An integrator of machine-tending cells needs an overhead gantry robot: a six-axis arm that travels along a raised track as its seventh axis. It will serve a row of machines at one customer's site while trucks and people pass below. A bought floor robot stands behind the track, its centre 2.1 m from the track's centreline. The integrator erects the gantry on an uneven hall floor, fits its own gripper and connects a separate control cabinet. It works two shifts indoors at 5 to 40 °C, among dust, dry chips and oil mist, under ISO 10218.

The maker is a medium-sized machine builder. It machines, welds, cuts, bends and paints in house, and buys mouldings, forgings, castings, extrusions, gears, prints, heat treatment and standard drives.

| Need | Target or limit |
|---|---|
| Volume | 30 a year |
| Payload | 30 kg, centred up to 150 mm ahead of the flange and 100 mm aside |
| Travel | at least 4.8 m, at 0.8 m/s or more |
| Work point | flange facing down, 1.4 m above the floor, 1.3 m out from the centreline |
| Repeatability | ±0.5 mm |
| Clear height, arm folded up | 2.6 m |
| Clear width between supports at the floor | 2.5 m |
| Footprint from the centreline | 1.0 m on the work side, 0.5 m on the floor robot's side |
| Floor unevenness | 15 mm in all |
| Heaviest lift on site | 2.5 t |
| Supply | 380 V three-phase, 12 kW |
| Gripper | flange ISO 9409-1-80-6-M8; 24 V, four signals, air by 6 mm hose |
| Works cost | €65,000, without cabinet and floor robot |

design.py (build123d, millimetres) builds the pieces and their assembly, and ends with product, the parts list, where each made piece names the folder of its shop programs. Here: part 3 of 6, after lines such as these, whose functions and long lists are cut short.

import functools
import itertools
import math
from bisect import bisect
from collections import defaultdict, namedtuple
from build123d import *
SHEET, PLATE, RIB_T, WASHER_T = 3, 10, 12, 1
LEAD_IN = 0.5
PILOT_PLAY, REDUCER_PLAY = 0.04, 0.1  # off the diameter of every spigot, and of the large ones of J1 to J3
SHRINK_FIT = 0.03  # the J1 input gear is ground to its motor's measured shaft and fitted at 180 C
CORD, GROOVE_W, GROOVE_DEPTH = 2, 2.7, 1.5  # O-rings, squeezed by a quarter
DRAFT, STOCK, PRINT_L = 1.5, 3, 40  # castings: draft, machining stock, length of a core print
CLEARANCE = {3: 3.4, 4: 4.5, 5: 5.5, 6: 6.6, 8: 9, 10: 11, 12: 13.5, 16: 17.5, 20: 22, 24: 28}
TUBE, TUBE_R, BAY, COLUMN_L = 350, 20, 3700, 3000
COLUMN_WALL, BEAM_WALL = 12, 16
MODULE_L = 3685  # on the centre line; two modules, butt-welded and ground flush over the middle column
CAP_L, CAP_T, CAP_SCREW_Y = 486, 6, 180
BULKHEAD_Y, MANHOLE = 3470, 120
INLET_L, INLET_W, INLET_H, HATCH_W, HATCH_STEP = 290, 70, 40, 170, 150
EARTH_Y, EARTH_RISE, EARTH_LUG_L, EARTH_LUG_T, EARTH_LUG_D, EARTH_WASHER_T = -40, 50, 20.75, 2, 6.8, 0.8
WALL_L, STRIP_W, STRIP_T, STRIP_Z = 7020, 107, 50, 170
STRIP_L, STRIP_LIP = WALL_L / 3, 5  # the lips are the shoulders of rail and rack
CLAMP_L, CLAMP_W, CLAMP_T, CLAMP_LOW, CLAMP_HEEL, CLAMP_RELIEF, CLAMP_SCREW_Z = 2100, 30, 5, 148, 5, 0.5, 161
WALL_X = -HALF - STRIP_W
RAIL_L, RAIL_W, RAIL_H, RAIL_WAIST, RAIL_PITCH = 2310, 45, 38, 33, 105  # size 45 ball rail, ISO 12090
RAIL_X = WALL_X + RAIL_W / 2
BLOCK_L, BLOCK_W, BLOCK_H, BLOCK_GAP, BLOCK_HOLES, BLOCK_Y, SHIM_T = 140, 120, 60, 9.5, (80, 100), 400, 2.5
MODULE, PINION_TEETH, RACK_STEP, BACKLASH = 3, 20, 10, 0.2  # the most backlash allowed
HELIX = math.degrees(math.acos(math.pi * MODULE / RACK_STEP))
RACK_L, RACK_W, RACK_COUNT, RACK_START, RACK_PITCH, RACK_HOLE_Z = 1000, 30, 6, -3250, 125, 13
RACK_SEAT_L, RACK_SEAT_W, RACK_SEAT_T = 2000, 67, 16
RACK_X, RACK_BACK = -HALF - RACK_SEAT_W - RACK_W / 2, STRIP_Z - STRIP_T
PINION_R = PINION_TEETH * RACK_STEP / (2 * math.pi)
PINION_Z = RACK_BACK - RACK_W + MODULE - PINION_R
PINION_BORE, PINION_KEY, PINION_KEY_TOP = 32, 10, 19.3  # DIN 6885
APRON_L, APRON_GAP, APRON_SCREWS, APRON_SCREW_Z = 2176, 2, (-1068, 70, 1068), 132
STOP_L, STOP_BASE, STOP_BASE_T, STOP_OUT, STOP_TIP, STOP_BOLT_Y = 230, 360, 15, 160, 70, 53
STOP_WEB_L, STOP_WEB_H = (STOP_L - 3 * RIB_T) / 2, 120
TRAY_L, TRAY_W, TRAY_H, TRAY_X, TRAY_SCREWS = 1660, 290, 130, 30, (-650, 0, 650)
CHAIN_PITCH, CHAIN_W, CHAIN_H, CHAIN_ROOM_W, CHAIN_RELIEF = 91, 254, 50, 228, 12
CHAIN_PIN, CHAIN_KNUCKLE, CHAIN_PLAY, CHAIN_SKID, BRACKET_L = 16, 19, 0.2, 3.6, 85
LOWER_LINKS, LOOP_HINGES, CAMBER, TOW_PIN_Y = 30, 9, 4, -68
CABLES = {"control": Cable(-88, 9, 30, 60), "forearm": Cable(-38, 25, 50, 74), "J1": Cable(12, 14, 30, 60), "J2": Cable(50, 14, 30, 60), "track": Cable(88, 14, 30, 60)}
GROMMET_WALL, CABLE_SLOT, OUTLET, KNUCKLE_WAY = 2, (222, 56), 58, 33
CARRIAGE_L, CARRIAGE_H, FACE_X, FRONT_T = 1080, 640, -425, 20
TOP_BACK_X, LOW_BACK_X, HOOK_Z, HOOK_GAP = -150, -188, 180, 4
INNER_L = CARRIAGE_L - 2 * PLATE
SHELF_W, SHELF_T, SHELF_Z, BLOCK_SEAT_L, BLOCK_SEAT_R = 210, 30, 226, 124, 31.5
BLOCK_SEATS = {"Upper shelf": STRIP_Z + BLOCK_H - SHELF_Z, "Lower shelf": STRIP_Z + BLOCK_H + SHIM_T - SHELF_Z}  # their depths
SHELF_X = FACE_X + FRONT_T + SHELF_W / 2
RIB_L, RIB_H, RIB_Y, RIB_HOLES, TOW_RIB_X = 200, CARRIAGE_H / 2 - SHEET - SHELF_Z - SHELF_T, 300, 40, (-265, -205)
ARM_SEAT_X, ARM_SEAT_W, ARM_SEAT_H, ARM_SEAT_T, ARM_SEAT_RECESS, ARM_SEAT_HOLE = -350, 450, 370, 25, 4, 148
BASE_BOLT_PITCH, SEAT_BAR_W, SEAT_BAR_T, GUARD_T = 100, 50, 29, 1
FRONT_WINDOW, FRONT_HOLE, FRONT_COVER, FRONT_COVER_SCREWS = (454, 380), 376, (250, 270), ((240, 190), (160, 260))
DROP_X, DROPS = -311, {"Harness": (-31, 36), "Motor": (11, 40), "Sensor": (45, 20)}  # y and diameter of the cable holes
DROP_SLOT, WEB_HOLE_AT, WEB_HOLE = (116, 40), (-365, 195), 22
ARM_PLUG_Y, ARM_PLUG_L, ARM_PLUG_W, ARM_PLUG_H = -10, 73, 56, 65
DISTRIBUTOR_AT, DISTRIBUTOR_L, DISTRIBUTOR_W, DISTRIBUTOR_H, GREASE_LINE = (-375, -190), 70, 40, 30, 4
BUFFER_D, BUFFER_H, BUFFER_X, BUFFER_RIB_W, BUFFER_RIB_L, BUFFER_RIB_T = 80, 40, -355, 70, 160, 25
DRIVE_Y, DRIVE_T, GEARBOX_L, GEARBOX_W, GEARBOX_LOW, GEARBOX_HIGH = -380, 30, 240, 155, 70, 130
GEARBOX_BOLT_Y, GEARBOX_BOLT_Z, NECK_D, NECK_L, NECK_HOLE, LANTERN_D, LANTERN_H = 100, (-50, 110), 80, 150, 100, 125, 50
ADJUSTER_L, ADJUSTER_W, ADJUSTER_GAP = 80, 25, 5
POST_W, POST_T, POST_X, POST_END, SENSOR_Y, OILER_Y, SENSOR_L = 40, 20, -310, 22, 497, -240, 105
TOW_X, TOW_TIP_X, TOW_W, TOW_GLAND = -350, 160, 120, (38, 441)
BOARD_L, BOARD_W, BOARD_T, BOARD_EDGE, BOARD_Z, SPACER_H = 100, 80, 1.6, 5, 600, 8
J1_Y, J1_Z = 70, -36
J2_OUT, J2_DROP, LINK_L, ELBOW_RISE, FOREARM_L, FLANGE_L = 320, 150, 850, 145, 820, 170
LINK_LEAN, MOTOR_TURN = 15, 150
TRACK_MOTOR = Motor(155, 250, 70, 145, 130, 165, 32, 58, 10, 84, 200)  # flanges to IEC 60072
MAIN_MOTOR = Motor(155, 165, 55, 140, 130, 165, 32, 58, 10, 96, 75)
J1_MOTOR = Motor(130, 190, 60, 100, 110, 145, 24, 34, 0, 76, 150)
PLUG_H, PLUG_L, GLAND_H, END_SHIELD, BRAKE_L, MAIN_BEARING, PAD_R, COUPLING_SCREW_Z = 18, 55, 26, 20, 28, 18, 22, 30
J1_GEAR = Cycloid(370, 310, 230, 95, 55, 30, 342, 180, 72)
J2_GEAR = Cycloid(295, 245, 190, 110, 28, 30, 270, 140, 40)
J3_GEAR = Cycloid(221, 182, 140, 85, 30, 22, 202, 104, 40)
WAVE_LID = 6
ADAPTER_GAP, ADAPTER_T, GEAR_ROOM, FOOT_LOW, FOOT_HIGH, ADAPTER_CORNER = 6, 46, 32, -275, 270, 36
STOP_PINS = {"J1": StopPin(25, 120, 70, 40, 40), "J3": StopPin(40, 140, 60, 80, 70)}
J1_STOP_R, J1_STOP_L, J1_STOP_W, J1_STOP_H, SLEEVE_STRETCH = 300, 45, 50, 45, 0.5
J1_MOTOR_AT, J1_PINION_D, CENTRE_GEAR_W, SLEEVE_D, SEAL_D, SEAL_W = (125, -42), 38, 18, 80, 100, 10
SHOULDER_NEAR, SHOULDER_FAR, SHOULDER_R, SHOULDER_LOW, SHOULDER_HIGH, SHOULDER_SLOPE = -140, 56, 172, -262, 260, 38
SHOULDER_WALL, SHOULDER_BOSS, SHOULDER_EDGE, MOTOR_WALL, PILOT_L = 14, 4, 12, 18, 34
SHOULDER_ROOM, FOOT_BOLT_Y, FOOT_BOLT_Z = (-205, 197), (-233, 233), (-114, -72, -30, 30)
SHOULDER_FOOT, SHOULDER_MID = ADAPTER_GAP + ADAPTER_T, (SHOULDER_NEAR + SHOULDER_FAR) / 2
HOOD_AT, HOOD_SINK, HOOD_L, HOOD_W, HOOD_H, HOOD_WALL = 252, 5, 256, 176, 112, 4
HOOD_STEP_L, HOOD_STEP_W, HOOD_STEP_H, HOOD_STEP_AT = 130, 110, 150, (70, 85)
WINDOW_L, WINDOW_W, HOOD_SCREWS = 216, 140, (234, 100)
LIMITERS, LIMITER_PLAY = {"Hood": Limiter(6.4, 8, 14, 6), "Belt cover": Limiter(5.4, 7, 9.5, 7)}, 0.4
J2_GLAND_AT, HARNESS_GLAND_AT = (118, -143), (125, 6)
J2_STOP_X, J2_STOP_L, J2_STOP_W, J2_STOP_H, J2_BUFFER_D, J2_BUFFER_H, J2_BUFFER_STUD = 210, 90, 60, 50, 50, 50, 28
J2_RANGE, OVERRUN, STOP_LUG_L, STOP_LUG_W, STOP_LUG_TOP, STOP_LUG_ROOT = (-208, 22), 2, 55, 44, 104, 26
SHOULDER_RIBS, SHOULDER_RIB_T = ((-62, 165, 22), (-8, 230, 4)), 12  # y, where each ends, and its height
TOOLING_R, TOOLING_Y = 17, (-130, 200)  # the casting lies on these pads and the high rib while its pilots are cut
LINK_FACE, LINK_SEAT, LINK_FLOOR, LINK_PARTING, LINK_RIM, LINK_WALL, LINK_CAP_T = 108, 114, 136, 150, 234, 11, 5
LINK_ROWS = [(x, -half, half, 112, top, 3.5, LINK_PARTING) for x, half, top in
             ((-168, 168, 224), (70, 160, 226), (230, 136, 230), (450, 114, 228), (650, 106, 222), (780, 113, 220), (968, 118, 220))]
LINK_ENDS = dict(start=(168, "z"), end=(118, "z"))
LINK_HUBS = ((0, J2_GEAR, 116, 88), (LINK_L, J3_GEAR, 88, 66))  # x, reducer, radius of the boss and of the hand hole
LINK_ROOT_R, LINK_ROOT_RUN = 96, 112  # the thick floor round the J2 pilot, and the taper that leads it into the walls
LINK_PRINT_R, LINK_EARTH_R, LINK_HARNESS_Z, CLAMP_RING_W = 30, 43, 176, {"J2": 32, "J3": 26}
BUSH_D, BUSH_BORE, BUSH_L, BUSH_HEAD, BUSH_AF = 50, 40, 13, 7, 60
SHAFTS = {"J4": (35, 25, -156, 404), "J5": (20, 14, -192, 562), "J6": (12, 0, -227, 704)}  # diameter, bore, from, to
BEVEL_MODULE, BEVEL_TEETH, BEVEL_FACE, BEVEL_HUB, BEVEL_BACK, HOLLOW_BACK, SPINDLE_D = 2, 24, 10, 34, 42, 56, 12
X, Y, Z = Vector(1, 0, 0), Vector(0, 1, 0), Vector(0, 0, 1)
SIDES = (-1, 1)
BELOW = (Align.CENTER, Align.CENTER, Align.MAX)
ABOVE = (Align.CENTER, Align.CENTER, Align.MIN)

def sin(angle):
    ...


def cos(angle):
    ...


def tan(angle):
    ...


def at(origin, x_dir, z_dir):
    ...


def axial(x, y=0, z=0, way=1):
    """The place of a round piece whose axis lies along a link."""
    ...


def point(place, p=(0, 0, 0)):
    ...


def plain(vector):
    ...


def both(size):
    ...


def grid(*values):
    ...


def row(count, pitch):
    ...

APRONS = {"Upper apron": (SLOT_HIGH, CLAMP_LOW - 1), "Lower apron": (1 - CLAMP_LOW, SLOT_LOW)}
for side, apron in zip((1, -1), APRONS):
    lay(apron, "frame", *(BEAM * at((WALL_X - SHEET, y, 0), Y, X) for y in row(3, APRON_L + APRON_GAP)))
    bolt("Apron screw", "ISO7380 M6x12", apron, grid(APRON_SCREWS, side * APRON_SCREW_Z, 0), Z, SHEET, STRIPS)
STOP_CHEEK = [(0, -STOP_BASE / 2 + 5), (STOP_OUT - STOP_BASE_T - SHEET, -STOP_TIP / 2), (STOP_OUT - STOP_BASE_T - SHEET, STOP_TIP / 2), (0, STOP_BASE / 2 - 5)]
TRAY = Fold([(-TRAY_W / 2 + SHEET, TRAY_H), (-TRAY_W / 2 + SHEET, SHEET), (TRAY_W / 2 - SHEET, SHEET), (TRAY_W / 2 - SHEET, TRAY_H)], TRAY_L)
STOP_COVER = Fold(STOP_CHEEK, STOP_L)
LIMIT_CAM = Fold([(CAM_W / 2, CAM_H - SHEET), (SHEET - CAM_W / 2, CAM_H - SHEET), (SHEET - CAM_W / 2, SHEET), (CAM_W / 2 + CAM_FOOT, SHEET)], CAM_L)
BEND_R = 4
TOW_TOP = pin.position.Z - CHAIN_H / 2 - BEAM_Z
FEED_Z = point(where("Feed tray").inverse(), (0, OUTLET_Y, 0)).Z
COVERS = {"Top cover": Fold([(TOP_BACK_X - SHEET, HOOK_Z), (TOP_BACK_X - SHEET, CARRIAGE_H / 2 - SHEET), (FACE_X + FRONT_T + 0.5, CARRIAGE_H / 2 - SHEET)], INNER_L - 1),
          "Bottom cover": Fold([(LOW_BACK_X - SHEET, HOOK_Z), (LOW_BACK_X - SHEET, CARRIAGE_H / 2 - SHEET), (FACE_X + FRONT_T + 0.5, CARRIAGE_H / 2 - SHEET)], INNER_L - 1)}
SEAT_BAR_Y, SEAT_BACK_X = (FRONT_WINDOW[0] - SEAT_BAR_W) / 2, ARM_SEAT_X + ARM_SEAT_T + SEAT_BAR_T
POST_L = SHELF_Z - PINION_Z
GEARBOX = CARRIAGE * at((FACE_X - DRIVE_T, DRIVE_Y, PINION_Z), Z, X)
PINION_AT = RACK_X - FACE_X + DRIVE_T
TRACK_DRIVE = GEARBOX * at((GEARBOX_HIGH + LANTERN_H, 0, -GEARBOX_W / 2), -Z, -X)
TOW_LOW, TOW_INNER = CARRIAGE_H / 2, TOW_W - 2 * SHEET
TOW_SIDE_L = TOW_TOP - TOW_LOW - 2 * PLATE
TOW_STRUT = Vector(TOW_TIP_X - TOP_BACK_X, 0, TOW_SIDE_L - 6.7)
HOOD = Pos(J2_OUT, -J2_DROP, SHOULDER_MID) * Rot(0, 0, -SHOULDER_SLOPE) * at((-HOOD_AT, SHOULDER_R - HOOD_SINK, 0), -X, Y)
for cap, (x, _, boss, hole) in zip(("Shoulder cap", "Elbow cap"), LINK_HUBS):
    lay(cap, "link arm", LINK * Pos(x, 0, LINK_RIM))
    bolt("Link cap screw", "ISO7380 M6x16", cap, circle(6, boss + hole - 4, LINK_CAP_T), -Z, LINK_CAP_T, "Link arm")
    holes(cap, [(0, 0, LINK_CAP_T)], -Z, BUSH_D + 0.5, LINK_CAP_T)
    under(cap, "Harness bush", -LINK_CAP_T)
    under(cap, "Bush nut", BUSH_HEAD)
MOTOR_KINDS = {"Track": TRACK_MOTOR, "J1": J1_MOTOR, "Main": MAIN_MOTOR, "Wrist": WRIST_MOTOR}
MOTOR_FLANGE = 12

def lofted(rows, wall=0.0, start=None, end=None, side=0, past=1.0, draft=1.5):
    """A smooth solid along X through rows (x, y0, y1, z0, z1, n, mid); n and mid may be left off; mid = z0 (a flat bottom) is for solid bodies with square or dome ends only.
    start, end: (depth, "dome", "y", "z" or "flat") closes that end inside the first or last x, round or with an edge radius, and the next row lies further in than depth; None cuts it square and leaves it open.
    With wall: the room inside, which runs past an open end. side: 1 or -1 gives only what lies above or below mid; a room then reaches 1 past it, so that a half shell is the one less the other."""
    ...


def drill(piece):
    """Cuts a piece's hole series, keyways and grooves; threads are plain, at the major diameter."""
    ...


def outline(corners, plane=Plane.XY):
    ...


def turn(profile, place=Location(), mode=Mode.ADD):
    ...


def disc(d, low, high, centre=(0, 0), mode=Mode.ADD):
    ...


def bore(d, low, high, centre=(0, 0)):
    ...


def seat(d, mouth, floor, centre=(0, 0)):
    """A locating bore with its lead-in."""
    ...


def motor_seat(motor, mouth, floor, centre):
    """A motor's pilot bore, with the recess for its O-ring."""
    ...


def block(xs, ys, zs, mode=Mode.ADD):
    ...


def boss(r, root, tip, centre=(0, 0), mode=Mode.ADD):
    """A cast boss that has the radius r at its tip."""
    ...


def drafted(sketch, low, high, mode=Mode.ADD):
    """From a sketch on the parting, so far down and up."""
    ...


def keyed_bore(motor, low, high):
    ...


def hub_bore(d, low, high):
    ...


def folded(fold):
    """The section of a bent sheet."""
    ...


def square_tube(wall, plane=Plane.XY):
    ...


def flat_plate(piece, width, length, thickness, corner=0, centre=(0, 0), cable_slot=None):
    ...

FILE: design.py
def beam_module(piece):
    with BuildPart() as part:
        extrude(square_tube(BEAM_WALL, Plane((0, -MODULE_L / 2, 0), X, Y)), MODULE_L + TUBE)
        split(bisect_by=Plane((0, MODULE_L / 2, 0), X, Y + Z), keep=Keep.BOTTOM)
        drill(piece)
    return part.part


def make_near_beam_module():
    return beam_module("Near beam module")


def make_far_beam_module():
    return beam_module("Far beam module")


def make_hand_hole_cover():
    return flat_plate("Hand hole cover", HATCH_W, HATCH_W, SHEET, PLATE)


def make_bulkhead():
    with BuildPart() as part:
        with BuildSketch():
            RectangleRounded(TUBE - 2 * BEAM_WALL - 0.4, TUBE - 2 * BEAM_WALL - 0.4, PLATE)
            Circle(MANHOLE / 2, mode=Mode.SUBTRACT)
        extrude(amount=PLATE)
    return part.part


def make_end_cap():
    return flat_plate("End cap", TUBE, CAP_L, CAP_T, TUBE_R)


# ---------------------------------------------------------------- guide wall


def bar(piece, *sizes, align=Align.CENTER):
    with BuildPart() as part:
        Box(*sizes, align=align)
        drill(piece)
    return part.part


def guide_strip(piece):
    """Rebated above for the rail and below for the rack; the face is relieved so that the clamp bears on its heel and on the rail."""
    front, top, rail, rack = -STRIP_W / 2, STRIP_T / 2, RAIL_W - STRIP_W / 2, STRIP_W / 2 - RACK_SEAT_W
    lip, heel, relief = top + STRIP_LIP, CLAMP_LOW + CLAMP_HEEL - STRIP_Z + top, front + CLAMP_RELIEF
    corners = [(front, -top), (rack, -top), (rack, -lip), (-front, -lip), (-front, lip), (rail, lip), (rail, top), (relief, top), (relief, heel), (front, heel)]
    with BuildPart() as part:
        extrude(outline(corners, Plane.XZ), STRIP_L / 2, both=True)
        drill(piece)
    return part.part


def make_right_guide_strip():
    return guide_strip("Right guide strip")


def make_middle_guide_strip():
    return guide_strip("Middle guide strip")


def make_left_guide_strip():
    return guide_strip("Left guide strip")


def make_rail_clamp():
    return bar("Rail clamp", CLAMP_T, CLAMP_L, CLAMP_W)


def make_rack_seat():
    return bar("Rack seat", RACK_SEAT_W, RACK_SEAT_L, RACK_SEAT_T)


def rail_section(play=0):
    wide, waist = RAIL_W / 2 + play, RAIL_WAIST / 2 + play
    flank = [(wide, 0), (wide, 9), (waist, 15), (waist, 21), (wide, 27), (wide, RAIL_H - 5), (wide - 5, RAIL_H + play)]
    return outline(flank + [(-y, z) for y, z in reversed(flank)], Plane.YZ)


def make_rail():
    with BuildPart() as part:
        extrude(rail_section(), RAIL_L / 2, both=True)
        drill("Rail")
    return part.part


def make_guide_block():
    with BuildPart() as part:
        block(both(BLOCK_L / 2), both(RAIL_W - 2), (BLOCK_GAP, BLOCK_H - 2))
        block(both(BLOCK_HOLES[0] / 2 + 10), both(BLOCK_W / 2), (BLOCK_H - 22, BLOCK_H))
        extrude(rail_section(0.05), BLOCK_L, both=True, mode=Mode.SUBTRACT)
        drill("Guide block")
    return part.part


def make_block_shim():  # ground to the gap measured under each lower block
    with BuildPart() as part:
        with BuildSketch():
            RectangleRounded(BLOCK_HOLES[0] + 24, BLOCK_W, 3)
            with GridLocations(*BLOCK_HOLES, 2, 2):
                Circle(CLEARANCE[12] / 2, mode=Mode.SUBTRACT)
        extrude(amount=SHIM_T)
    return part.part


def make_rack():  # its teeth and the pinion's are hardened but not ground
    slope, skew = tan(20) / cos(HELIX), Vector(-tan(HELIX), 1, 0)
    tip, root = RACK_STEP / 4 - MODULE * slope, RACK_STEP / 4 + 1.25 * MODULE * slope
    floor = RACK_W - 2.25 * MODULE
    teeth = [(x + step, z) for x in row(RACK_L // RACK_STEP, RACK_STEP) for step, z in ((-root, floor), (-tip, RACK_W), (tip, RACK_W), (root, floor))]
    with BuildPart() as part:
        side = outline([(-RACK_L / 2, 0), (-RACK_L / 2, floor), *teeth, (RACK_L / 2, floor), (RACK_L / 2, 0)], Plane(skew * (-RACK_W / 2), X, -Y))
        extrude(side, RACK_W * skew.length, dir=skew.normalized())
        drill("Rack")
    return part.part


def involute(pitch_r, step, pressure, low, high, backlash, count=4):
    """Radius and half the tooth's angle along one flank, from root to tip."""
    base = pitch_r * cos(pressure)
    roll = lambda r: math.degrees(math.sqrt(max(r / base, 1) ** 2 - 1) - math.acos(min(base / r, 1)))
    half = math.degrees((step / 2 - backlash) / (2 * pitch_r)) + roll(pitch_r)
    start = max(base, low)
    return [(r, half - roll(r)) for r in [low] * (low < base) + [start + (high - start) * (k / count) ** 1.4 for k in range(count + 1)]]


def helical_teeth(backlash):
    flank = involute(PINION_R, RACK_STEP, math.degrees(math.atan(tan(20) / cos(HELIX))), PINION_R - 1.25 * MODULE, PINION_R + MODULE, backlash)
    twist = math.degrees(RACK_W * tan(HELIX) / PINION_R)
    flanks = [[(r * cos(middle + side * a), r * sin(middle + side * a)) for r, a in flank[::-side]] for k in range(PINION_TEETH) for middle in [360 * k / PINION_TEETH - twist / 2] for side in SIDES]
    with BuildSketch(Plane.XY.offset(-RACK_W / 2)) as sketch:
        with BuildLine():
            for rising, falling, following in zip(flanks[::2], flanks[1::2], flanks[2::2] + flanks[:1]):
                Spline(*rising[1:])
                Line(rising[-1], falling[0])
                Spline(*falling[:-1])
                Polyline(*falling[-2:], *following[:2])
        make_face()
    return Solid.extrude_linear_with_rotation(sketch.sketch.face(), (0, 0, -RACK_W / 2), (0, 0, RACK_W), twist)


def make_pinion():
    with BuildPart() as part:
        add(helical_teeth(BACKLASH))
        for z in both(RACK_W / 2):
            seat(PINION_BORE, z, 0)
        block((0, PINION_KEY_TOP), both(PINION_KEY / 2), both(RACK_W), Mode.SUBTRACT)
    return part.part


def apron(piece):
    low, high = APRONS[piece]
    return flat_plate(piece, APRON_L, high - low, SHEET, centre=(0, (low + high) / 2))


def make_upper_apron():
    return apron("Upper apron")


def make_lower_apron():
    return apron("Lower apron")


def make_wall_end_plate():
    return flat_plate("Wall end plate", STRIP_W - 1, 2 * STRIP_Z, SHEET)


def make_stop_base():
    return bar("Stop base", STOP_L, STOP_BASE, STOP_BASE_T, align=ABOVE)


def make_stop_rib():
    with BuildPart() as part:
        with BuildSketch() as sketch:
            Polygon(*STOP_CHEEK, align=None)
            fillet(sketch.vertices().group_by(Axis.X)[-1], 2 * BEND_R)
        extrude(amount=RIB_T)
        drill("Stop rib")
    return part.part


def make_stop_web():
    return flat_plate("Stop web", STOP_WEB_H, STOP_WEB_L, RIB_T)


def bent_sheet(piece, fold):
    with BuildPart() as part:
        extrude(folded(fold), fold.length / 2, both=True)
        drill(piece)
    return part.part


def make_stop_cover():
    return bent_sheet("Stop cover", STOP_COVER)


def make_limit_cam():
    return bent_sheet("Limit cam", LIMIT_CAM)


# ---------------------------------------------------------------- tray and cable chain


def make_tray():
    return bent_sheet("Tray", TRAY)


def make_feed_tray():
    with BuildPart() as part:
        add(bent_sheet("Feed tray", TRAY))
        with BuildSketch(Plane((0, 0, FEED_Z), X, Y)):
            SlotOverall(*CABLE_SLOT)
        extrude(amount=SHEET, mode=Mode.SUBTRACT)
    return part.part


def chain_piece(start, end, sockets=True, pins=True):
    """Cheeks and lids of a closed link; an end without pins or sockets is an end bracket's."""
    top, inner, outer, lid = CHAIN_H / 2, CHAIN_ROOM_W / 2, CHAIN_W / 2, CHAIN_KNUCKLE + CHAIN_PLAY
    split_x = (inner + outer) / 2
    with BuildPart() as part:
        block(both(outer), (start, end), both(top))
        block(both(inner), (start + SHEET * (not sockets), end - SHEET * (not pins)), both(top), Mode.SUBTRACT)
        for y, way, own, other in [(start, 1, (split_x + CHAIN_PLAY, outer), (inner, split_x + CHAIN_PLAY))] * sockets + [(end, -1, (inner, split_x), (split_x, outer))] * pins:
            for side in SIDES:
                hinge = axial(0, y, 0, side)
                block([side * x for x in other], (y, y + way * CHAIN_RELIEF), both(top), Mode.SUBTRACT)
                with Locations(hinge):
                    bore(CHAIN_H + 1, *other)
                    disc(CHAIN_H, *own)
                    if way > 0:
                        bore(CHAIN_PIN + CHAIN_PLAY, *own)
                    else:
                        disc(CHAIN_PIN, *other)
        if sockets:
            block(both(inner), (start + 2, end - 2 * pins), (CHAIN_SKID - top, -lid))
        if pins:
            block(both(inner), (start + 9 * sockets, end - 9), (lid, top))
            with BuildSketch(Plane.YZ):
                with Locations((end, 0)):
                    Circle(CHAIN_KNUCKLE)
                    Circle(CHAIN_KNUCKLE - 2, mode=Mode.SUBTRACT)
                    Rectangle(CHAIN_H, KNUCKLE_WAY, rotation=10, mode=Mode.SUBTRACT)
            extrude(amount=inner, both=True)
    return part.part


def make_chain_link():
    return chain_piece(0, CHAIN_PITCH)


def make_fixed_chain_bracket():
    with BuildPart() as part:
        add(chain_piece(-BRACKET_L, 0, sockets=False))
        drill("Fixed chain bracket")
    return part.part


def make_moving_chain_bracket():
    with BuildPart() as part:
        add(chain_piece(0, BRACKET_L, pins=False))
        drill("Moving chain bracket")
    return part.part


def grommet(hole, wall):
    lip, neck, inside = hole / 2 + 1.5, hole / 2, hole / 2 - GROMMET_WALL
    with BuildPart() as part:
        turn([(inside, 2, 1.5), (lip, 2), (lip, 0), (neck, 0), (neck, -wall), (neck + 1, -wall), (neck, -wall - 2), (inside, -wall - 2)])
    return part.part


def make_earth_lug():
    with BuildPart() as part:
        with BuildSketch():
            SlotCenterPoint((3.5, 0), (0, 0), 12.5)
            Circle(4.2, mode=Mode.SUBTRACT)
        extrude(amount=EARTH_LUG_T)
        turn([(0, 10), (EARTH_LUG_D / 2, 10, 1), (EARTH_LUG_D / 2, EARTH_LUG_L), (2.4, EARTH_LUG_L), (2.4, 13.5), (0, 13.5)], axial(0, 0, EARTH_LUG_D / 2 + 0.05))
    return part.part


def make_base_connector():
    with BuildPart() as part:
        Box(INLET_L - 40, INLET_W, INLET_H, align=ABOVE)
        fillet(part.edges().filter_by(Axis.Z), 8)
        Box(INLET_L, INLET_W, 6, align=ABOVE)
        for name, cable in CABLES.items():
            socket = 58 if name == "forearm" else 28
            disc(socket, INLET_H, INLET_H + 18, (cable.lane, 0))
            bore(socket - 6, INLET_H + 4, INLET_H + 18, (cable.lane, 0))
        drill("Base connector")
    return part.part


# ---------------------------------------------------------------- carriage


def make_front_plate():
    with BuildPart() as part:
        with BuildSketch():
            Rectangle(INNER_L - 1, CARRIAGE_H)
            with Locations((J1_Y, J1_Z)):
                RectangleRounded(*FRONT_WINDOW, 5, mode=Mode.SUBTRACT)
            with Locations((DRIVE_Y, PINION_Z)):
                Circle(NECK_HOLE / 2, mode=Mode.SUBTRACT)
        extrude(amount=FRONT_T)
        drill("Front plate")
    return part.part


def make_front_cover():
    """Four of them close the window round the J1 reducer."""
    with BuildPart() as part:
        with BuildSketch():
            with Locations((LEAD_IN, LEAD_IN)):
                Rectangle(*FRONT_COVER, align=Align.MIN)
            Circle(FRONT_HOLE / 2, mode=Mode.SUBTRACT)
        extrude(amount=SHEET)
        drill("Front cover")
    return part.part


def make_j1_stop():
    return bar("J1 stop", J1_STOP_L, J1_STOP_W, J1_STOP_H, align=ABOVE)


def shelf_bar(piece):
    """Each guide block has a milled seat with a shoulder."""
    with BuildPart() as part:
        Box(SHELF_W, INNER_L, SHELF_T)
        with BuildSketch(Plane.YZ.offset(RAIL_X - BLOCK_W / 2 - SHELF_X)):
            with Locations(*grid(both(BLOCK_Y), BLOCK_SEATS[piece] - SHELF_T / 2 - BLOCK_SEAT_R)):
                SlotCenterToCenter(BLOCK_SEAT_L, 2 * BLOCK_SEAT_R)
        extrude(amount=SHELF_W, mode=Mode.SUBTRACT)
        drill(piece)
    return part.part


def make_upper_shelf():
    return shelf_bar("Upper shelf")


def make_lower_shelf():
    return shelf_bar("Lower shelf")


def make_carriage_rib():
    return flat_plate("Carriage rib", RIB_L, RIB_H, RIB_T, centre=(0, RIB_H / 2))


def make_seat_web():
    return flat_plate("Seat web", SEAT_BACK_X - FACE_X - FRONT_T, 2 * SHELF_Z, RIB_T, centre=((SEAT_BACK_X + FACE_X + FRONT_T) / 2, 0))


def make_seat_bar():
    return bar("Seat bar", 2 * SHELF_Z, SEAT_BAR_W, SEAT_BAR_T, align=ABOVE)


def make_cable_guard():
    """It keeps the slack of the arm's cables off the guide wall."""
    return flat_plate("Cable guard", FRONT_WINDOW[0], 2 * SHELF_Z - PLATE, GUARD_T, PLATE)


def make_arm_seat():
    """The arm's base flange: it is screwed to the J1 reducer on the bench, and to the carriage from the front."""
    with BuildPart() as part:
        Box(ARM_SEAT_H, ARM_SEAT_W, ARM_SEAT_T, align=ABOVE)
        seat(J1_GEAR.output_d, ARM_SEAT_T, ARM_SEAT_T - ARM_SEAT_RECESS)
        bore(ARM_SEAT_HOLE, 0, ARM_SEAT_T)
        drill("Arm seat")
    return part.part


def make_carriage_end_plate():
    """Its hooks reach behind both rails, so that the carriage cannot drop."""
    top, throat, rail_top, hook = CARRIAGE_H / 2, WALL_X - CLAMP_T - PLATE, STRIP_Z + RAIL_H + HOOK_GAP, RAIL_X + RAIL_W / 2 + HOOK_GAP
    jaw = lambda back, side: [(x, side * z) for x, z in ((FACE_X, top), (back, top), (back, HOOK_Z), (hook, HOOK_Z), (hook, rail_top), (throat, rail_top))]
    with BuildPart() as part:
        extrude(outline(jaw(LOW_BACK_X, -1) + jaw(TOP_BACK_X, 1)[::-1]), PLATE)
        drill("Carriage end plate")
    return part.part


def make_top_cover():
    with BuildPart() as part:
        add(bent_sheet("Top cover", COVERS["Top cover"]))
        with BuildSketch(Plane((DROP_X, TOW_LOW, 0), Z, -Y)):
            SlotOverall(*DROP_SLOT)
        extrude(amount=SHEET, mode=Mode.SUBTRACT)
    return part.part


def make_bottom_cover():
    return bent_sheet("Bottom cover", COVERS["Bottom cover"])


def make_buffer_rib():
    return bar("Buffer rib", BUFFER_RIB_W, BUFFER_RIB_L, BUFFER_RIB_T, align=BELOW)


def studded_buffer(d, height, m, stud_l):
    with BuildPart() as part:
        turn([(0, -stud_l), (m / 2, -stud_l, 1), (m / 2, 0), (d / 2, 0), (d / 2, height, d / 10), (0, height)])
    return part.part


def make_post():
    return bar("Post", POST_T, POST_W, POST_L + POST_END, align=BELOW)


def make_limit_switch():
    with BuildPart() as part:
        turn([(0, 0), (9, 0, LEAD_IN), (9, SENSOR_L - 8), (5, SENSOR_L - 8), (5, SENSOR_L), (0, SENSOR_L)])
    return part.part


def make_felt_pinion():
    with BuildPart() as part:
        add(helical_teeth(BACKLASH))
        bore(SPINDLE_D + 0.1, -RACK_W, RACK_W)
    return part.part


def make_felt_pinion_axle():
    tail, shoulder, r = POST_X - POST_T / 2 - RACK_X, RACK_W / 2 + 0.1, SPINDLE_D / 2
    with BuildPart() as part:
        turn([(2, tail - 12), (5, tail - 12), (5, tail), (9, tail), (9, tail + POST_T), (12, tail + POST_T), (12, -shoulder), (r, -shoulder), (r, shoulder), (10, shoulder), (10, shoulder + 3),
              (0, shoulder + 3), (0, 0), (2, 0)])
        Cylinder(1.5, 2 * SPINDLE_D, rotation=(0, 90, 0), mode=Mode.SUBTRACT)
    return part.part


def make_grease_distributor():
    with BuildPart() as part:
        Box(DISTRIBUTOR_L, DISTRIBUTOR_W, DISTRIBUTOR_H, align=ABOVE)
        drill("Grease distributor")
    return part.part


def make_lubricator():
    with BuildPart() as part:
        turn([(0, -9), (5, -9), (5, 0), (11, 0), (11, 8), (30, 20), (30, 70, 5), (0, 70)])
    return part.part


def make_drive_plate():
    with BuildPart() as part:
        block((-GEARBOX_LOW, GEARBOX_HIGH), both(GEARBOX_L / 2), (0, DRIVE_T))
        seat(NECK_D, 0, DRIVE_T)
        drill("Drive plate")
    return part.part


def make_mesh_adjuster():
    return bar("Mesh adjuster", ADJUSTER_W, ADJUSTER_L, ADJUSTER_W)


def make_gearbox():
    with BuildPart() as part:
        block((-GEARBOX_LOW, GEARBOX_HIGH), both(GEARBOX_L / 2), (-GEARBOX_W, 0))
        fillet(part.edges().filter_by(Axis.X), 6)
        turn([(0, 0), ((NECK_D - PILOT_PLAY) / 2, 0), ((NECK_D - PILOT_PLAY) / 2, NECK_L, 2), (0, NECK_L)])
        bore(120, -110, -44.9)
        bore(40.06, -50, NECK_L)
        with Locations(GEARBOX.inverse() * TRACK_DRIVE):
            bore(56, LANTERN_H, 68)
            bore(18.06, LANTERN_H, 150)
        drill("Gearbox")
    return part.part


def make_gearbox_output_shaft():
    shoulder, tip = PINION_AT - RACK_W / 2, PINION_AT + RACK_W / 2 - 1
    with BuildPart() as part:
        turn([(0, -68), (55, -68), (55, -45), (20, -45), (20, shoulder), (PINION_BORE / 2, shoulder), (PINION_BORE / 2, tip, 1), (0, tip)])
        block((PINION_KEY, PINION_KEY_TOP - 0.3), both(PINION_KEY / 2), (shoulder + 2, tip - 2))
        drill("Gearbox output shaft")
    return part.part


def make_gearbox_lantern():
    with BuildPart() as part:
        with BuildSketch():
            RectangleRounded(TRACK_MOTOR.frame, TRACK_MOTOR.frame, 20)
        extrude(amount=14)
        disc(LANTERN_D, 0, LANTERN_H)
        bore(TRACK_MOTOR.pilot, 0, 5)
        bore(56, 0, LANTERN_H)
        drill("Gearbox lantern")
    return part.part


def input_shaft(piece, motor, stem_d, length):
    with BuildPart() as part:
        disc(motor.shaft + 18, 8, motor.shaft_l + 7)
        disc(stem_d, motor.shaft_l, length)
        keyed_bore(motor, 0, motor.shaft_l)
        drill(piece)
    return part.part


def make_tow_box_foot():
    with BuildPart() as part:
        with BuildSketch():
            with Locations((TOW_X, 0)):
                Rectangle(TOP_BACK_X - TOW_X, TOW_INNER, align=(Align.MIN, Align.CENTER))
            with Locations((DROP_X, ARM_PLUG_Y)):
                RectangleRounded(ARM_PLUG_W - 20, ARM_PLUG_L, 6, mode=Mode.SUBTRACT)
            with Locations((DROP_X, DROPS["Sensor"][0])):
                SlotOverall(24, 14, mode=Mode.SUBTRACT)
        extrude(amount=PLATE)
        drill("Tow box foot")
    return part.part


def make_tow_box_roof():
    return flat_plate("Tow box roof", TOW_TIP_X - TOW_X, TOW_INNER, PLATE, centre=((TOW_TIP_X + TOW_X) / 2, 0), cable_slot=(TRAY_X, TOW_PIN_Y + OUTLET - 2))


def make_tow_box_side():
    return flat_plate("Tow box side", TOW_INNER, TOW_SIDE_L, PLATE, centre=(0, TOW_SIDE_L / 2))


def make_tow_box_strut():
    return flat_plate("Tow box strut", TOW_STRUT.length, TOW_INNER, PLATE, centre=(TOW_STRUT.length / 2, 0))


def tow_box_panel(piece):
    with BuildPart() as part:
        extrude(outline([(TOW_X, TOW_LOW), (TOP_BACK_X, TOW_LOW), (TOP_BACK_X, TOW_LOW + PLATE), (TOW_TIP_X, TOW_LOW + PLATE + TOW_STRUT.Z), (TOW_TIP_X, TOW_TOP), (TOW_X, TOW_TOP)]), SHEET)
        drill(piece)
    return part.part


def make_tow_box_wall():
    return tow_box_panel("Tow box wall")


def make_tow_box_lid():
    return tow_box_panel("Tow box lid")


def make_arm_connector():
    with BuildPart() as part:
        Box(ARM_PLUG_W, ARM_PLUG_L, ARM_PLUG_H, align=ABOVE)
        fillet(part.edges().filter_by(Axis.Z), 6)
        Box(ARM_PLUG_W, ARM_PLUG_L + 20, 4, align=ABOVE)
        drill("Arm connector")
    return part.part


def make_limit_board():
    return flat_plate("Limit board", BOARD_L, BOARD_W, BOARD_T)


# ---------------------------------------------------------------- servo motors and reducers



def motor_housing(motor):
    corner, relief = motor.circle * cos(45) / 2, motor.frame / 14
    with BuildPart() as part:
        with BuildSketch() as flange:
            Rectangle(motor.frame, motor.frame)
            chamfer(flange.vertices(), relief)
        extrude(amount=-motor.body)
        with BuildSketch(Plane.XY.offset(-MOTOR_FLANGE)):
            with Locations(*grid(both(corner + 2 * relief), both(corner + 2 * relief))):
                RectangleRounded(6 * relief, 6 * relief, relief)
        extrude(amount=-motor.body, mode=Mode.SUBTRACT)
        disc(motor.pilot - PILOT_PLAY, 0, 3.5)
        with Locations(at((0, motor.frame / 2, -motor.socket), Z, Y)):
            disc(23, 0, 8)
        bore(motor.shaft + 0.06, -motor.body, 4)
        bore(0.84 * motor.frame, BRAKE_L + 8 - motor.body, -END_SHIELD)
        bore(0.72 * motor.frame, -motor.body, BRAKE_L - motor.body)
        drill(next(f"{kind} motor" for kind, sizes in MOTOR_KINDS.items() if sizes is motor))
    return part.part


def motor_stator(motor):
    with BuildPart() as part:
        disc(0.84 * motor.frame, BRAKE_L + 10 - motor.body, -END_SHIELD - 2)
        chamfer(part.edges().filter_by(GeomType.CIRCLE), 8)
        bore(motor.rotor + 1.6, -motor.body, 0)
    return part.part


def motor_rotor(motor):
    with BuildPart() as part:
        turn([(0, -motor.body - 15), (5, -motor.body - 15), (5, 1 - motor.body), (motor.shaft / 2, 1 - motor.body), (motor.shaft / 2, motor.shaft_l, 1), (0, motor.shaft_l)])
        disc(motor.shaft + 8, BRAKE_L + 8.05 - motor.body, -END_SHIELD - 0.05)
        disc(motor.rotor, BRAKE_L + 16 - motor.body, -END_SHIELD - 8)
        if motor.key:
            block(both(motor.key / 2), (0, motor.shaft / 2 + 3), (0.45 * motor.shaft_l, motor.shaft_l - 3))
    return part.part


def motor_brake(motor):
    with BuildPart() as part:
        disc(0.7 * motor.frame, 2 - motor.body, BRAKE_L - motor.body)
        bore(motor.shaft + 0.4, -motor.body, 0)
    return part.part


def motor_encoder(motor):
    """The eight-sided end cap with the encoder inside it."""
    with BuildPart() as part:
        with BuildSketch(Plane.XY.offset(-motor.body)):
            RegularPolygon(motor.cap_d / 2, 8, major_radius=False, rotation=22.5)
        extrude(amount=-motor.cap)
        chamfer(part.edges().group_by(Axis.Z)[0], motor.cap / 8)
        bore(motor.cap_d - 16, 10 - motor.cap - motor.body, -motor.body)
        disc(58, 10 - motor.cap - motor.body, -3 - motor.body)
        bore(10.1, -16 - motor.body, -motor.body)
    return part.part


def make_motor_plug():  # M23 hybrid plug for power, brake and encoder
    with BuildPart() as part:
        turn([(11.5, 0), (14, 0), (14, PLUG_H + 14, 4), (0, PLUG_H + 14), (0, 10), (11.5, 10)])
        turn([(0, 12), (7, 12), (11, 16), (11, 25), (13.5, 25), (13.5, 42), (10, PLUG_L), (0, PLUG_L)], axial(0, 0, PLUG_H))
    return part.part


def race_r(gear):
    return gear.body_d / 2 - 9


def cycloid_case(axis, gear):
    body, race, back = (gear.body_d - REDUCER_PLAY) / 2, race_r(gear), gear.flange_at + gear.flange_t
    with BuildPart() as part:
        turn([(race, 8), (body, 8, 1), (body, gear.flange_at), (gear.flange_d / 2, gear.flange_at, 1), (gear.flange_d / 2, back, 1), (body, back), (body, gear.length, 1),
              (race, gear.length), (race, gear.length - 22), (race - 6, gear.length - 22), (race - 6, 18 + MAIN_BEARING), (race, 18 + MAIN_BEARING)])
        with Locations((0, 0, back + 2 * CORD - GROOVE_W / 2)):
            add(ring(gear.body_d - 2 * GROOVE_DEPTH, gear.body_d, GROOVE_W), mode=Mode.SUBTRACT)
        drill(f"{axis} reducer case")
    return part.part


def cycloid_carrier(axis, gear):
    """The output carrier with its two cycloid discs, whose lobes are left plain"""
    out, journal, middle = (gear.output_d - REDUCER_PLAY) / 2, race_r(gear) - MAIN_BEARING - 0.03, (gear.length + MAIN_BEARING - 4) / 2
    with BuildPart() as part:
        turn([(0, 0), (out, 0, 1), (out, 16.5), (journal + 4, 16.5), (journal + 4, 17.97), (journal, 17.97), (journal, gear.length - 3.97), (journal + 4, gear.length - 3.97),
              (journal + 4, gear.length), (0, gear.length)])
        for low, high in ((20 + MAIN_BEARING, middle - 1), (middle + 1, gear.length - 24)):
            disc(2 * race_r(gear) - 13, low, high)
        if gear is J1_GEAR:
            disc(SLEEVE_D, 1, gear.flange_at + gear.flange_t + ADAPTER_T)
            for low in (gear.length - 1.05, gear.length + CENTRE_GEAR_W + 1.05):
                disc(SLEEVE_D + 3, low, low + 2)
        bore(gear.bore, 0 if gear is J1_GEAR else 30, 2 * gear.length)
        drill(f"{axis} reducer carrier")
    return part.part


def ring(inside, outside, width):
    with BuildPart() as part:
        disc(outside, 0, width)
        bore(inside, 0, width)
    return part.part


def o_ring(inside):
    with BuildPart() as part:
        Torus((inside + CORD) / 2, CORD / 2)
    return part.part


def main_bearing(gear):
    return ring(2 * (race_r(gear) - MAIN_BEARING), 2 * race_r(gear), MAIN_BEARING)


def lip_seal(shaft, outside, width):
    lip, rim = shaft / 2 - 0.1, outside / 2
    wall = min((outside - shaft) / 8, 2)
    with BuildPart() as part:
        turn([(lip + 0.75 * wall, 0), (rim, 0), (rim, width), (rim - wall, width), (rim - wall, wall), (lip + 1.5 * wall, wall), (lip + wall, width - wall / 2), (lip, width - wall)])
    return part.part


def make_j1_input_gear():
    with BuildPart() as part:
        disc(J1_PINION_D, ADAPTER_T - GEAR_ROOM + 1, J1_MOTOR.shaft_l + 1)
        bore(J1_MOTOR.shaft - SHRINK_FIT, 0, ADAPTER_T)
    return part.part


def wave_housing(axis, gear, hub_d):
    out, body, flange = gear.output_d / 2 + 0.03, (gear.body_d - PILOT_PLAY) / 2, (gear.flange_d - PILOT_PLAY) / 2
    back, lid = gear.length - gear.flange_t, gear.length - WAVE_LID
    with BuildPart() as part:
        turn([(out, 4), (body, 4, LEAD_IN), (body, back), (flange, back), (flange, gear.length, LEAD_IN), (hub_d / 2 + 0.03, gear.length), (hub_d / 2 + 0.03, lid),
              (gear.cam_d / 2 + 3, lid), (gear.cam_d / 2 + 3, 15), (out, 15), (out, 12.03), (out + 5, 12.03), (out + 5, 6.97), (out, 6.97)])
        drill(f"{axis} reducer housing")
    return part.part


def flexspline(axis, gear, hole_d):
    out, cup, rim = (gear.output_d - PILOT_PLAY) / 2, gear.cam_d / 2, gear.length - WAVE_LID - 1
    with BuildPart() as part:
        turn([(hole_d / 2, 0), (out, 0, LEAD_IN), (out, 7), (out + 5, 7), (out + 5, 12), (out, 12), (out, 14), (cup + 2.5, 14), (cup + 2.5, rim), (cup + 0.5, rim), (cup + 0.5, 14), (hole_d / 2, 14)])
        drill(f"{axis} flexspline")
    return part.part


def wave_generator(axis, gear, hub_d, shaft_to=0):
    """Its hub or shaft is ordered to length, with its keyway."""
    with BuildPart() as part:
        disc(gear.cam_d, gear.length - 18, gear.length - WAVE_LID - 0.05)
        disc(hub_d, 14.05, gear.length + (0 if shaft_to else 15))
        if shaft_to:
            disc(SPINDLE_D, gear.length, shaft_to)
        else:
            hub_bore(SHAFTS["J4"][0], 0, 2 * gear.length)
        drill(f"{axis} wave generator")
    return part.part


# ---------------------------------------------------------------- shoulder


def adapter_outline():
    with BuildSketch() as sketch:
        Circle(J1_GEAR.flange_d / 2)
        with Locations(((FOOT_LOW + FOOT_HIGH) / 2, SHOULDER_MID)):
            Rectangle(FOOT_HIGH - FOOT_LOW, SHOULDER_FAR - SHOULDER_NEAR)
        fillet([v for v in sketch.vertices() if abs(v.Y) > 1], ADAPTER_CORNER)
    return sketch.sketch


def make_j1_adapter():
    with BuildPart() as part:
        extrude(adapter_outline(), ADAPTER_T)
        seat(J1_GEAR.body_d, 0, GEAR_ROOM)
        seat(SEAL_D, GEAR_ROOM, GEAR_ROOM + SEAL_W)
        bore(SLEEVE_D + 4, 0, ADAPTER_T)
        motor_seat(J1_MOTOR, ADAPTER_T, GEAR_ROOM, J1_MOTOR_AT)
        drill("J1 adapter")
    return part.part


J2_AT = (J2_OUT, -J2_DROP)
SHOULDER_PADS = ((J2_GLAND_AT, -1), (HARNESS_GLAND_AT, 1))
STOP_LUGS = [Pos(*J2_AT) * Rot(0, 0, 90 - LINK_LEAN + end + side * OVERRUN) * Pos(J2_STOP_X, side * (J2_STOP_W / 2 + J2_BUFFER_H + STOP_LUG_L / 2)) for side, end in zip(SIDES, J2_RANGE)]


def slope_x(radius, y):
    """Where the shoulder's back, which touches that radius about J2, reaches the height y."""
    return J2_OUT + (radius - (y + J2_DROP) * cos(SHOULDER_SLOPE)) / sin(SHOULDER_SLOPE)

@functools.cache
def shoulder_skin():
    """The casting's outside, with its machining stock."""
    root, half = SHOULDER_FOOT - 2 * STOCK, SHOULDER_FAR - SHOULDER_BOSS - SHOULDER_MID
    rim = lambda angle: (J2_OUT + SHOULDER_R * cos(angle), SHOULDER_R * sin(angle) - J2_DROP)
    with BuildPart() as part:
        with BuildSketch(Plane.XY.offset(SHOULDER_MID), mode=Mode.PRIVATE) as side:
            with BuildLine():
                Polyline(rim(90 - SHOULDER_SLOPE), (slope_x(SHOULDER_R, SHOULDER_HIGH), SHOULDER_HIGH), (root, SHOULDER_HIGH), (root, SHOULDER_LOW), rim(215))
                ThreePointArc(rim(215), rim(300), rim(90 - SHOULDER_SLOPE))
            make_face()
            fillet([v for v in side.vertices() if root + 1 < v.X < J2_OUT], 36)
        drafted(side.sketch, half, half)
        fillet([e for e in part.edges() if abs(abs(e.center().Z - SHOULDER_MID) - half) < 0.01 and e.center().X > SHOULDER_FOOT], SHOULDER_EDGE)
        for centre, r, way in [(J2_AT, SHOULDER_R - SHOULDER_EDGE - 5, way) for way in SIDES] + [(centre, PAD_R, way) for centre, way in SHOULDER_PADS]:
            boss(r, SHOULDER_MID + way * (half - SHOULDER_WALL), SHOULDER_MID + way * (half + SHOULDER_BOSS + STOCK), centre)
        with BuildSketch(Plane.XY.offset(SHOULDER_MID + half - SHOULDER_WALL), mode=Mode.PRIVATE) as lugs:
            with Locations(*STOP_LUGS):
                Rectangle(STOP_LUG_W + STOCK, STOP_LUG_L + STOCK)
            split(bisect_by=Plane.XZ.offset(-SHOULDER_LOW - SHOULDER_WALL), keep=Keep.BOTTOM)
            fillet(lugs.vertices(), 5)
        extrude(lugs.sketch, STOP_LUG_TOP - SHOULDER_MID - half + SHOULDER_WALL, taper=DRAFT)
        for y, end, height in SHOULDER_RIBS:
            corners = [(x, side * SHOULDER_RIB_T / 2 - y) for x, side in ((SHOULDER_FOOT + 2, -1), (end, -1), (end, 1), (SHOULDER_FOOT + 2, 1))]
            extrude(outline(corners, Plane((0, 0, SHOULDER_MID - half + 1), X, -Z)), height + 1, taper=DRAFT)
        for y in TOOLING_Y:
            boss(TOOLING_R, SHOULDER_MID - half + 1, SHOULDER_MID - half - SHOULDER_RIBS[0][2], (SHOULDER_FOOT + TOOLING_R + STOCK, y))
    return part.part


@functools.cache
def shoulder_cores():
    """The room for the J1 motor and the cables, and the grease room of J2."""
    low, high = SHOULDER_ROOM
    back, half = SHOULDER_R - HOOD_SINK - SHOULDER_WALL, SHOULDER_FAR - SHOULDER_BOSS - SHOULDER_WALL - SHOULDER_MID
    with BuildPart() as room:
        with BuildSketch(Plane.XY.offset(SHOULDER_MID), mode=Mode.PRIVATE) as side:
            Polygon((SHOULDER_FOOT - PRINT_L, low), (J2_OUT, low), (J2_OUT, -J2_DROP), (slope_x(back, 0), 0), (slope_x(back, high), high), (SHOULDER_FOOT - PRINT_L, high), align=None)
            with Locations(J2_AT):
                Circle(SHOULDER_R - 8, mode=Mode.SUBTRACT)
                Rectangle(TUBE, 2 * TUBE, align=(Align.MIN, Align.CENTER), mode=Mode.SUBTRACT)
            fillet(side.vertices(), 8)
        drafted(side.sketch, half, half)
        boss(STOP_LUG_L - 7, SHOULDER_FAR, SHOULDER_FAR - SHOULDER_BOSS - STOP_LUG_ROOT, plain(point(STOP_LUGS[1], (0, -10, 0)))[:2], Mode.SUBTRACT)
        block((SHOULDER_FOOT, HOOD.position.X), (J1_MOTOR_AT[0], high - 2), [SHOULDER_MID + z for z in both(WINDOW_W / 2)])
        with Locations(HOOD):
            block(both(WINDOW_L / 2), both(WINDOW_W / 2), (-2 * SHOULDER_WALL, 1))
            block(both(HOOD_L / 2 + 10), both(half + PRINT_L), (0, PRINT_L + 10))
    near, pilot, wide = SHOULDER_NEAR + MOTOR_WALL, J2_GEAR.body_d / 2 - STOCK, SHOULDER_R - 22
    with BuildPart() as barrel:
        turn([(0, near), (wide, near, 8), (wide, SHOULDER_FAR - PILOT_L, 4), (0, SHOULDER_FAR - PILOT_L)], Pos(*J2_AT))
        boss(pilot - 2, SHOULDER_FAR - PILOT_L, SHOULDER_FAR + PRINT_L, J2_AT)
        boss(MAIN_MOTOR.pilot / 2 - STOCK - 2, near, SHOULDER_NEAR - PRINT_L, J2_AT)
    return room.part, barrel.part


def make_shoulder():
    with BuildPart() as part:
        add(shoulder_skin())
        add(shoulder_cores(), mode=Mode.SUBTRACT)
        block((SHOULDER_FOOT, LINK_L), both(LINK_L), both(LINK_L), Mode.INTERSECT)
        for centre, d, way in [(J2_AT, 2 * (SHOULDER_R - SHOULDER_EDGE), way) for way in SIDES] + [(centre, 2 * PAD_R + 4, way) for centre, way in SHOULDER_PADS]:
            face = SHOULDER_FAR if way > 0 else SHOULDER_NEAR
            bore(d, *sorted((face, face + way * 2 * STOCK)), centre)
        seat(J2_GEAR.body_d, SHOULDER_FAR, SHOULDER_MID, J2_AT)
        motor_seat(MAIN_MOTOR, SHOULDER_NEAR, SHOULDER_MID, J2_AT)
        drill("Shoulder")
    return part.part


def make_hood():
    wells = grid(both(HOOD_SCREWS[0] / 2 + 15), both(HOOD_SCREWS[1] / 2))
    step = [[c + s for s in both(size / 2)] for c, size in zip(HOOD_STEP_AT, (HOOD_STEP_L, HOOD_STEP_W))]
    with BuildPart() as room:
        Box(HOOD_L - 2 * HOOD_WALL, HOOD_W - 2 * HOOD_WALL, HOOD_H - HOOD_WALL, align=ABOVE)
        block(*((a + HOOD_WALL, b - HOOD_WALL) for a, b in step), (HOOD_WALL, HOOD_STEP_H - HOOD_WALL))
        with BuildSketch():
            with Locations(*wells):
                SlotOverall(52, 22)
        extrude(amount=HOOD_STEP_H, mode=Mode.SUBTRACT)
    with BuildPart() as part:
        for spans in ((both(HOOD_L / 2), both(HOOD_W / 2), (0, HOOD_H)), (*step, (0, HOOD_STEP_H))):
            with BuildPart() as box:
                block(*spans)
                fillet([e for e in box.edges() if e.center().Z > 1], 6)
        add(room.part, mode=Mode.SUBTRACT)
        with BuildSketch(Plane.XY.offset(LIMITERS["Hood"].grip)):
            with Locations(*wells):
                SlotOverall(45, 15)
        extrude(amount=HOOD_STEP_H, mode=Mode.SUBTRACT)
        drill("Hood")
    return part.part


# ---------------------------------------------------------------- link arm


def stop_pad(z, way, margin):
    with BuildSketch(Plane((J2_STOP_X, 0, z), X, Z * way)) as sketch:
        RectangleRounded(J2_STOP_L + 2 * margin, J2_STOP_W + 2 * margin, 8)
    return sketch.sketch


@functools.cache
def link_skin():
    with BuildPart() as part:
        add(lofted(LINK_ROWS, **LINK_ENDS))
        for x, gear, r, _ in LINK_HUBS:
            boss(r, LINK_PARTING, LINK_RIM + STOCK, (x, 0))
            boss(r, LINK_PARTING, LINK_FACE - STOCK, (x, 0))
            boss(gear.output_d / 2 - STOCK, LINK_FACE - 2 * STOCK, LINK_SEAT - STOCK, (x, 0), Mode.SUBTRACT)
        extrude(stop_pad(LINK_FLOOR, -1, 4), LINK_FLOOR - LINK_FACE + STOCK, taper=DRAFT)
    return part.part


@functools.cache
def link_core():
    with BuildPart() as part:
        add(lofted(LINK_ROWS, LINK_WALL, **LINK_ENDS))
        turn([(0, LINK_FACE), (LINK_ROOT_R + LINK_ROOT_RUN, LINK_FACE), (LINK_ROOT_R, LINK_FLOOR), (0, LINK_FLOOR)], Pos(), Mode.SUBTRACT)
        for x, gear, r, hole in LINK_HUBS:
            bore(2 * hole + 8, LINK_FACE, LINK_FLOOR + STOCK, (x, 0))
            bore(2 * r, LINK_RIM - 34, LINK_RIM, (x, 0))
            boss(hole - STOCK - 2, LINK_PARTING + 10, LINK_RIM + PRINT_L, (x, 0))
            boss(LINK_PRINT_R, LINK_PARTING + 10, LINK_FACE - PRINT_L, (x, 0))
        extrude(stop_pad(LINK_FACE, 1, 2), LINK_FLOOR - LINK_FACE, taper=DRAFT, mode=Mode.SUBTRACT)
    return part.part


def make_link_arm():
    with BuildPart() as part:
        add(link_skin())
        add(link_core(), mode=Mode.SUBTRACT)
        block(both(2 * LINK_L), both(LINK_L), (LINK_FACE, LINK_RIM), Mode.INTERSECT)
        for x, gear, _, hole in LINK_HUBS:
            seat(gear.output_d, LINK_FACE, LINK_SEAT, (x, 0))
            bore(2 * hole, LINK_FLOOR, LINK_RIM, (x, 0))
        drill("Link arm")
    return part.part


def link_cap(piece, radius):
    with BuildPart() as part:
        Cylinder(radius, LINK_CAP_T, align=ABOVE)
        drill(piece)
    return part.part


def make_shoulder_cap():
    return link_cap("Shoulder cap", LINK_HUBS[0][2])


def make_elbow_cap():
    return link_cap("Elbow cap", LINK_HUBS[1][2])


def make_j2_stop():
    return bar("J2 stop", J2_STOP_L, J2_STOP_W, J2_STOP_H, align=ABOVE)


def clamp_ring(axis, gear):
    """It spreads the preload of a reducer's output screws over the casting."""
    with BuildPart() as part:
        add(ring(gear.output_circle - CLAMP_RING_W[axis], gear.output_circle + CLAMP_RING_W[axis], PLATE))
        drill(f"{axis} clamp ring")
    return part.part


def make_j2_clamp_ring():
    return clamp_ring("J2", J2_GEAR)


def make_j3_clamp_ring():
    return clamp_ring("J3", J3_GEAR)


def make_harness_bush():
    """The harness turns freely in it."""
    inside, outside = BUSH_BORE / 2, BUSH_D / 2
    with BuildPart() as part:
        turn([(inside, -BUSH_L, 2), (outside, -BUSH_L, 1), (outside, 0), (BUSH_AF / 2, 0), (BUSH_AF / 2, BUSH_HEAD, 1), (inside, BUSH_HEAD, 3)])
    return part.part


def stop_sleeve(axis):
    pin = STOP_PINS[axis]
    return ring(pin.d - SLEEVE_STRETCH, pin.sleeve_d, pin.sleeve_l)


# ---------------------------------------------------------------- forearm

J3_AT, ELBOW_SEAT = (0, -ELBOW_RISE), LINK_SEAT - J3_GEAR.flange_at - J3_GEAR.flange_t
